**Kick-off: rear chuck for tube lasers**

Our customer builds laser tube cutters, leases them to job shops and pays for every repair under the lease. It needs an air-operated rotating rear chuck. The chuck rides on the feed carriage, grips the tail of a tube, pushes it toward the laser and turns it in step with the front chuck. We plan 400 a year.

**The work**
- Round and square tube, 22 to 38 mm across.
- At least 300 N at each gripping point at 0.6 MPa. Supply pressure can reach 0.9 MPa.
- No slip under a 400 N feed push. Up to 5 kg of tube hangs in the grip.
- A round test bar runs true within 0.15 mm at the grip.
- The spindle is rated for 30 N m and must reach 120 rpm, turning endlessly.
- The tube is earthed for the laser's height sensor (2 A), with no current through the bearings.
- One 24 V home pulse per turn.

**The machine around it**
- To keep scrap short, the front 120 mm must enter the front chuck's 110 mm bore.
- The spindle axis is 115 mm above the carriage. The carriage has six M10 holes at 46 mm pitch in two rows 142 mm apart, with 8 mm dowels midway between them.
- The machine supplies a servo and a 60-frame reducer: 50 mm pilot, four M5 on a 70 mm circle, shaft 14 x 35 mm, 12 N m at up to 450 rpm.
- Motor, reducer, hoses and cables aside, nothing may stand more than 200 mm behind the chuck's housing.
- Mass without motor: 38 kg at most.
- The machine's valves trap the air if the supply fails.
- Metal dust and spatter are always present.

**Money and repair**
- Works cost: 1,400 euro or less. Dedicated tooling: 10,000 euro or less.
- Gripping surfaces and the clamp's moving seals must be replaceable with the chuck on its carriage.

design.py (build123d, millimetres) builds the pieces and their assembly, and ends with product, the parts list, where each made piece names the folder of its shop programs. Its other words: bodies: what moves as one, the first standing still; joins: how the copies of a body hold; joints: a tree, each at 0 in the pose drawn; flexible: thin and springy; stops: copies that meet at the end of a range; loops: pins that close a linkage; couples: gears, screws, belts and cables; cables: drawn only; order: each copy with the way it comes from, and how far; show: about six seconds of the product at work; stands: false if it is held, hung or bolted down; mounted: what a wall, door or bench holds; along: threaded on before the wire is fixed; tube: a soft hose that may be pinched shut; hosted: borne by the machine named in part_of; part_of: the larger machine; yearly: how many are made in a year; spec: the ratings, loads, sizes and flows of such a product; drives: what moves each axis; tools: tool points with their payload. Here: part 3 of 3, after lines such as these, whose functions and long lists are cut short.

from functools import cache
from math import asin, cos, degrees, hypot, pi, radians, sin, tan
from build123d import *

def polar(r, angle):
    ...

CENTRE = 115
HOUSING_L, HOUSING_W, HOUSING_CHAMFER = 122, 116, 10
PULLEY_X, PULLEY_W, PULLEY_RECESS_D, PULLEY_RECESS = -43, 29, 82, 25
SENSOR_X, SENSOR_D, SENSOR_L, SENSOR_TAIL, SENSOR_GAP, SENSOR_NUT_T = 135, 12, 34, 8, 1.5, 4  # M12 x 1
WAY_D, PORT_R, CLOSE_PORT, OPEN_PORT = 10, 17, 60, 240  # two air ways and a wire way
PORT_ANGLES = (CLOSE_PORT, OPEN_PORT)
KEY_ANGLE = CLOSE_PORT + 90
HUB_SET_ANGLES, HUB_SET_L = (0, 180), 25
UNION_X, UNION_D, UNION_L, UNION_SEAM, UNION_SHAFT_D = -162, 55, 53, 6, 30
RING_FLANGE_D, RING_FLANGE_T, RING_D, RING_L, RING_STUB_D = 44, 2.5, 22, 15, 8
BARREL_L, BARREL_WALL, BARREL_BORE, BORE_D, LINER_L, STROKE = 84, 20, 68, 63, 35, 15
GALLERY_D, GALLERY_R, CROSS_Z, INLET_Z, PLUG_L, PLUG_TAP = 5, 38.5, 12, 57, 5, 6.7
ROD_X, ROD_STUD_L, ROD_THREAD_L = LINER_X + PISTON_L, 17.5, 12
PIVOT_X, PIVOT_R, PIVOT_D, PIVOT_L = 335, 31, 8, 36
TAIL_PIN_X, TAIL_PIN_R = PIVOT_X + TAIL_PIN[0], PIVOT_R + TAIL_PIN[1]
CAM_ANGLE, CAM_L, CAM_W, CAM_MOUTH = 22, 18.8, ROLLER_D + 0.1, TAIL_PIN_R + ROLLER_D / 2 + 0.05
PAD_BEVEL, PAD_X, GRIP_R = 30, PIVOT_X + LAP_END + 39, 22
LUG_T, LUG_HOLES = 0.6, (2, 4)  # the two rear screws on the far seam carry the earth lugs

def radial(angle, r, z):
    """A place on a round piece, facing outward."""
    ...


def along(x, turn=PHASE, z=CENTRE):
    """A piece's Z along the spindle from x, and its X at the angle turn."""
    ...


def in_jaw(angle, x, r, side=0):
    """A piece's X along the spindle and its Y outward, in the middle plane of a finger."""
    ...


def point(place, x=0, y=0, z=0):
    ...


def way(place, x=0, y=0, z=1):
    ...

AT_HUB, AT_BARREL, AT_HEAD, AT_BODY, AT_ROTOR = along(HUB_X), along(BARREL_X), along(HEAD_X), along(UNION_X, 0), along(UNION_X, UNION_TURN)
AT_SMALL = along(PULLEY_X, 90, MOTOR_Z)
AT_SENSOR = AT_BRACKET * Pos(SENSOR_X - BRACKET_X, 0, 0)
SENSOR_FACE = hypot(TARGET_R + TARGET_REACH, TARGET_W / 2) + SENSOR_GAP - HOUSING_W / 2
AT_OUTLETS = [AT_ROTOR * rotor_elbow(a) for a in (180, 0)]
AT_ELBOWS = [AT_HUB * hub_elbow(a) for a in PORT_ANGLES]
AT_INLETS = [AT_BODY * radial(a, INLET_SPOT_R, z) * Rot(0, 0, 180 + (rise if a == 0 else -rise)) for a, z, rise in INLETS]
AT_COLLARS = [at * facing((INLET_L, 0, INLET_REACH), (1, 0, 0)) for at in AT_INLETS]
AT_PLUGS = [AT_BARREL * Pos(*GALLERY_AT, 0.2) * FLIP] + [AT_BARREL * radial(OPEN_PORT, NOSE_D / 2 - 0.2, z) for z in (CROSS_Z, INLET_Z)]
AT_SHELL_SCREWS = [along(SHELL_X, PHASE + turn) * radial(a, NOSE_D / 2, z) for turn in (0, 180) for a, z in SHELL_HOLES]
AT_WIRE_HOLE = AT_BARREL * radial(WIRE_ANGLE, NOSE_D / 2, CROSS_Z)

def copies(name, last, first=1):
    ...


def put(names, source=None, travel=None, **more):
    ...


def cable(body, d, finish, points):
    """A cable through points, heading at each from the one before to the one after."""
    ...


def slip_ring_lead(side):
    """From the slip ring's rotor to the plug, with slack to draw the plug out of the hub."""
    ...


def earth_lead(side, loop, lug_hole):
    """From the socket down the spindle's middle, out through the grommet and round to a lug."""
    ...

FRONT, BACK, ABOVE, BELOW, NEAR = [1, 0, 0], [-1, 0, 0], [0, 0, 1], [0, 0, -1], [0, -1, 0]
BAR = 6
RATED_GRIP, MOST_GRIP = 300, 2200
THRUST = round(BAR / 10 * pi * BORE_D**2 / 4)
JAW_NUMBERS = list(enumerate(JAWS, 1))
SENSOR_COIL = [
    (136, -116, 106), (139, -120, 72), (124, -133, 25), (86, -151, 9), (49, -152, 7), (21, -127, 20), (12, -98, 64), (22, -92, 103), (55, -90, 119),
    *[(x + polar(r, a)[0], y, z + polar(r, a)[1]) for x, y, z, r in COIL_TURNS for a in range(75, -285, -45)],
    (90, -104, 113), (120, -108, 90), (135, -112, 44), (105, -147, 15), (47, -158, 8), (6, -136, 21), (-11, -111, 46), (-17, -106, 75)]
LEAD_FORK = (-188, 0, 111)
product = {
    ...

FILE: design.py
    "joints": [
        {"name": "spindle", "type": "hinge", "on": "frame", "moves": "spindle", "at": [HOUSING_L / 2, 0, CENTRE], "axis": FRONT},
        {"name": "input", "type": "hinge", "on": "frame", "moves": "input", "at": point(AT_SMALL, z=PULLEY_W / 2), "axis": FRONT, "hosted": True},
        {"name": "clamp", "type": "slide", "on": "spindle", "moves": "piston", "at": [ROD_X, 0, CENTRE], "axis": FRONT, "range": [0, STROKE]},
        *[{"name": f"finger {k}", "type": "hinge", "on": "spindle", "moves": f"finger {k}", "at": point(in_jaw(a, PIVOT_X, PIVOT_R)),
           "axis": way(in_jaw(a, PIVOT_X, PIVOT_R), z=-1)} for k, a in JAW_NUMBERS],
        *[{"name": f"roller {k}", "type": "hinge", "on": f"finger {k}", "moves": f"roller {k}", "at": point(in_jaw(a, TAIL_PIN_X, TAIL_PIN_R)),
           "axis": way(in_jaw(a, TAIL_PIN_X, TAIL_PIN_R))} for k, a in JAW_NUMBERS],
    ],
    # The motor plate is set once, 2 down to 8 up in its slots, and clamped; it counts as part of the frame
    "loops": [{"between": ["piston", f"roller {k}"], "type": "slot", "at": point(in_jaw(a, TAIL_PIN_X, TAIL_PIN_R)), "axis": way(in_jaw(a, 0, 0)),
               "along": way(in_jaw(a, 0, 0), *polar(1, 180 - CAM_ANGLE), 0)} for k, a in JAW_NUMBERS],
    "stops": [{"joint": "clamp", "at": 0, "between": ["Piston-1", "Barrel-1"]}, {"joint": "clamp", "at": STROKE, "between": ["Piston-1", "Cylinder cap-1"]}],
    "couples": [{"follows": "input", "drive": "spindle", "between": ["Small pulley-1", "Large pulley-1"], "belt": "Belt-1"}],
    # The chuck is sold with its motor seat empty: the machine's servo and reducer carry the small pulley. Its own drive is the air cylinder.
    # The four fingers close together, from 44 to 19 across. At 0.6 MPa each presses with 0.54 to 0.59 kN, or 0.45 to 0.49 after friction;
    # at a friction of 0.3 the serrated pads hold a 40 tube against 0.55 kN of feed or 11 N m. The rest of the spindle's torque speeds up the chuck itself.
    "drives": [{"joint": "clamp", "by": ["Liner-1", "Piston-1"], "rated": THRUST, "peak": round(1.5 * THRUST), "speed": 40}],
    "tools": [{"on": "Stop plate-1", "at": [PAD_X, 0, CENTRE], "payload_kg": 5}],
    # Air, 0.2 to 0.9 MPa from the machine's 5/2 valve: near inlet, union, lower tube, hub, spindle, piston's back (closes); far inlet, upper tube, rod side (opens).
    # 24 V, 0.2 A from the machine's controller: home sensor, by the grey three-core cable; its output goes to the servo driver's home input.
    # Earth for the laser's height sensing, 2 x 2 A from the machine's frame: black two-core lead, slip ring, plug and socket, two leads down the spindle to lugs on the jaw head
    # The machine's stop button brakes its servo and leaves the fingers shut. The cams don't lock themselves: the machine's pilot check valves keep the grip
    # if the air fails, but only while nothing leaks between them and the piston. The chuck has no board, brake or motor of its own.
    "cables": [
        cable("frame", 4, "#76767c plastic", [point(AT_SENSOR, z=SENSOR_FACE + SENSOR_L + SENSOR_TAIL), *SENSOR_COIL]),
        *[cable("frame", 1.3, colour, [SENSOR_COIL[-1], (-13, -106, 92), (-3, -106, 107), end]) for colour, end in [
            ("brown plastic", (3, -106, 123)), ("blue plastic", (7, -106, 102)), ("black plastic", (-1, -106, 117))]],
        *[cable("frame", 1.3, colour, [(UNION_X - RING_L, y, z), (UNION_X - RING_L - 5, y, z - 1), LEAD_FORK]) for colour, y, z in [("brown plastic", 6, 120), ("yellow plastic", -2, 107)]],
        cable("frame", 3, "black rubber", [LEAD_FORK, (-190, 0, 98), (-196, 0, 86), (-209, 0, 77), (-223, 0, 72)]),
        slip_ring_lead(-0.9), slip_ring_lead(0.9),
        earth_lead(-0.9, [(186, 43, 80), (200, 25, 66), (225, 3, 58), (244, 0, 45), (262, 0, 39), (279, 1, 44), (294, 14, 49), (300, 19, 60)], LUG_HOLES[0]),
        earth_lead(0.9, [(186, 49, 88), (200, 51, 118), (214, 37, 150), (230, 35, 158), (249, 35, 159), (270, 37, 150), (290, 50, 126), (301, 48, 98)], LUG_HOLES[1]),
    ],
    "order": [
        {"group": "motor mount", "steps": [put("Motor box-1"), put("Mount base-1", FRONT, 20), put(copies("Gusset", 2), FRONT, 80)]},
        {"group": "guard", "steps": [put("Guard plate-1"), put(copies("Guard post", 6), BACK, 20), put("Guard band-1", FRONT, 50)]},
        {"group": "guard cover", "steps": [put("Guard cover-1"), put("Strap pad-1", BACK, 20)]},
        {"group": "piston", "steps": [
            put("Draw rod-1"), put("Stud seal-1", BACK, 30), put("Piston-1", BACK, 30), put("Piston nut-1", BACK, 30),
            put("Piston seal-1", BACK, 30), put("Wear band-1", in_place="opened")]},
        {"group": "cylinder cap", "steps": [
            put("Cylinder cap-1"), put("Rod seal-1", BACK, 40), put("Guide bush-1", BACK, 30), put("Wiper-1", FRONT, 30), put("Cap seal-1", BACK, 40)]},
        # The earth leads are fed out through the barrel's cross hole while its rear face is open; then the grommet goes over them and the lugs are crimped on.
        {"group": "cylinder", "steps": [
            put("Barrel-1"), *[put(f"Plug-{k}", way(at), 15) for k, at in enumerate(AT_PLUGS, 1)], put("Flange dowel-1", BACK, 20), put("Nose dowel-1", FRONT, 20),
            put("Grommet-1", way(AT_WIRE_HOLE), 15), put("Liner-1", FRONT, 80), put("@piston", FRONT, 80), put("@cylinder cap", FRONT, 50),
            put(copies("Cylinder screw", 6), FRONT, 30), put(copies("Port seal", 4, 3), BACK, 20)]},
        {"group": "cap", "steps": [put("Bearing cap-1"), put("Lip seal-1", FRONT, 20)]},
        # The leads' socket drops down the straight wire way as the cylinder goes on.
        {"group": "spindle", "steps": [
            put("Spindle-1"), put("Target dowel-1", BACK, 20), put("@cylinder", FRONT, 30), put(copies("Flange screw", 8), BACK, 30),
            put("Home target-1", BACK, 40), put("Target screw-1", BACK, 30)]},
        # A slotted shim fills the play beside the roller while the tail pin is pressed, so the fork keeps its width; then it is drawn out.
        *[{"group": f"lever {k}", "steps": [put(f"Lever-{k}"), put(f"Roller-{k}", BACK, 20), put(f"Tail pin-{k}", way(in_jaw(a, 0, 0)), 20)]} for k, a in JAW_NUMBERS],
        {"group": "jaw head", "steps": [put("Jaw head-1")] + [step for k, a in JAW_NUMBERS for step in (
            put(f"@lever {k}", way(in_jaw(a, 0, 0), 0, 1, 0), 45), put(f"Pivot pin-{k}", way(in_jaw(a, 0, 0)), 70))]},
        {"group": "union", "steps": [
            put(["Union body-1", "Union rotor-1"]), put("Union adapter-1", FRONT, 15), put(copies("Adapter screw", 4), FRONT, 20),
            *[put(f"Rotor fitting-{k}", way(at), 15) for k, at in enumerate(AT_OUTLETS, 1)],
            *[put([f"Inlet elbow-{k}", f"Release collar-{k}"], way(at), 15) for k, at in enumerate(AT_INLETS, 1)],
            put("Drive sleeve-1", BACK, 20), put(["Slip ring case-1", "Slip ring rotor-1"], BACK, 20), put(copies("Slip ring screw", 3), BACK, 20)]},
        {"group": "hub", "steps": [
            put("Hub-1"), *[put(f"Hub elbow-{k}", way(at), 15) for k, at in enumerate(AT_ELBOWS, 1)], put(copies("Port seal", 2), FRONT, 20)]},
        # A sleeve backs the front inner ring while the spindle is pressed through it, so the balls bear no load.
        put("Housing-1"), put(copies("Mount dowel", 2), ABOVE, 20), put("Lip seal-2", FRONT, 20), put(["Bearing inner ring-2", "Bearing outer ring-2"], BACK, 120),
        put("@spindle", FRONT, 190), put("Inner spacer-1", BACK, 150), put("Outer spacer-1", BACK, 150), put(["Bearing inner ring-1", "Bearing outer ring-1"], BACK, 90),
        put("Key-1", path=[[round(6 * v, 3) for v in way(along(0) * radial(KEY_ANGLE, 0, 0))], [-70, 0, 0]]),
        put("@cap", BACK, 70), put(copies("Cap washer", 6), BACK, 20), put(copies("Cap screw", 6), BACK, 60),
        put("@guard", BACK, 60), put(copies("Guard screw", 4), BACK, 60), put("Large pulley-1", BACK, 70), put("Locknut-1", BACK, 40),
        put("@motor mount", ABOVE, 30), put(copies("Mount screw", 4), ABOVE, 30), put("Belt-1", in_place="wound"),
        put("@guard cover", BACK, 20), put(copies("Cover screw", 6), BACK, 20),
        put("Motor plate-1", BACK, 20), put(copies("Plate washer", 4), BACK, 10), put(copies("Spring washer", 4), BACK, 10), put(copies("Plate screw", 4), BACK, 30),
        put("Tension block-1", ABOVE, 20), put(copies("Block screw", 2), ABOVE, 30), put("Tension nut-1", ABOVE, 20), put("Tension screw-1", ABOVE, 45),
        # The small pulley comes through the pilot bore, as it does on the reducer's shaft, and slides into the belt.
        put("Small pulley-1", BACK, 60), put("Window lid-1", FRONT, 20), put(copies("Lid screw", 2), FRONT, 20),
        # With the levers spread, the head slides over the draw head and the rollers enter their cams.
        put("Draw head-1", FRONT, 20), put("Draw screw-1", FRONT, 100), put("@jaw head", FRONT, 90), put(copies("Head screw", 4), FRONT, 120),
        put("Stop plate-1", FRONT, 40), put(copies("Stop screw", 4), FRONT, 30),
        # The fingers are matched to the chuck: their pads are clocked at mid stroke, and each lap is ground to suit, at most 0.5 under size and with its fillet kept,
        # until all four lie within 0.04 and a gripped test bar runs true within 0.1. Each finger then belongs to its lever.
        put(copies("Finger", 4), FRONT, 40),
        *[put(copies("Finger screw", 2 * k, 2 * k - 1), way(in_jaw(a, 0, 0), 0, 1, 0), 25) for k, a in JAW_NUMBERS],
        *[put(f"Nose cover-{k}", way(along(0), 0, side, 0), 60) for k, side in ((1, 1), (2, -1))],
        *[put(f"Earth lug-{k}", way(AT_SHELL_SCREWS[hole]), 10) for k, hole in enumerate(LUG_HOLES, 1)],
        *[put(f"Nose screw-{k}", way(at), 15) for k, at in enumerate(AT_SHELL_SCREWS, 1)],
        put("Strap-1", BACK, 20), put(copies("Strap screw", 2), BACK, 15),
        # Plug and socket are joined behind the hub and pushed back into the wire way.
        put("@hub", BACK, 30), put(copies("Hub screw", 2), BACK, 40), put(["Lead plug-1", "Lead socket-1"], BACK, 60), put("@union", BACK, 30),
        *[put(f"Hub set screw-{k}", way(AT_HUB * radial(a, 0, 0)), 30) for k, a in enumerate(HUB_SET_ANGLES, 1)],
        put("Closing tube-1", in_place="threaded"), put("Opening tube-1", in_place="threaded"),
        put("Stay nut-1", BELOW, 15), put("Stay bush-1", BELOW, 50), put("Stay screw-1", BELOW, 70),
        {"group": "sensor", "steps": [put("Sensor bracket-1"), put("Home sensor-1", NEAR, 40), put("Sensor nut-1", [0, 1, 0], 40), put("Sensor washer-1", NEAR, 40), put("Sensor nut-2", NEAR, 40)]},
        put("@sensor", NEAR, 30), put(copies("Bracket screw", 2), NEAR, 20), put("Cable tie-1", in_place="tied"),
    ],
    "show": [
        {"move": {"clamp": STROKE}, "seconds": 1},
        {"move": {"spindle": 360}, "seconds": 2.5},
        {"move": {"spindle": 270}, "seconds": 0.8},
        {"move": {"spindle": 360}, "seconds": 0.7},
        {"move": {"clamp": 0}, "seconds": 1},
    ],
    "spec": {
        "grams": 34000,
        "size": [616, None, 281],
        "mates": [["Motor plate-1", "PCD 70"]],
        "work": [{"drive": "clamp", "by": "fluid", "out": "finger 1", "travel": 8.4, "newtons": RATED_GRIP * (PAD_X - PIVOT_X), "rated": THRUST}],
        "loads": [{"joint": "spindle", "newton_metres": 30}, {"in": "Barrel-1", "bar": 1.5 * BAR},
                  *[{"on": f"Finger-{k}", "newtons": MOST_GRIP, "way": way(in_jaw(a, 0, 0), 0, 1, 0), "at": point(in_jaw(a, PAD_X, GRIP_R))} for k, a in JAW_NUMBERS]],
        "flows": [{"of": "air", "bar": BAR, "in": point(at, z=-1), "out": point(AT_BARREL, *polar(r, angle), z), "bore": 3}
                  for at, r, angle, z in zip(AT_COLLARS, (PORT_R, BORE_D / 2 + 1), PORT_ANGLES, (BARREL_WALL - 1, INLET_Z))],
    },
}
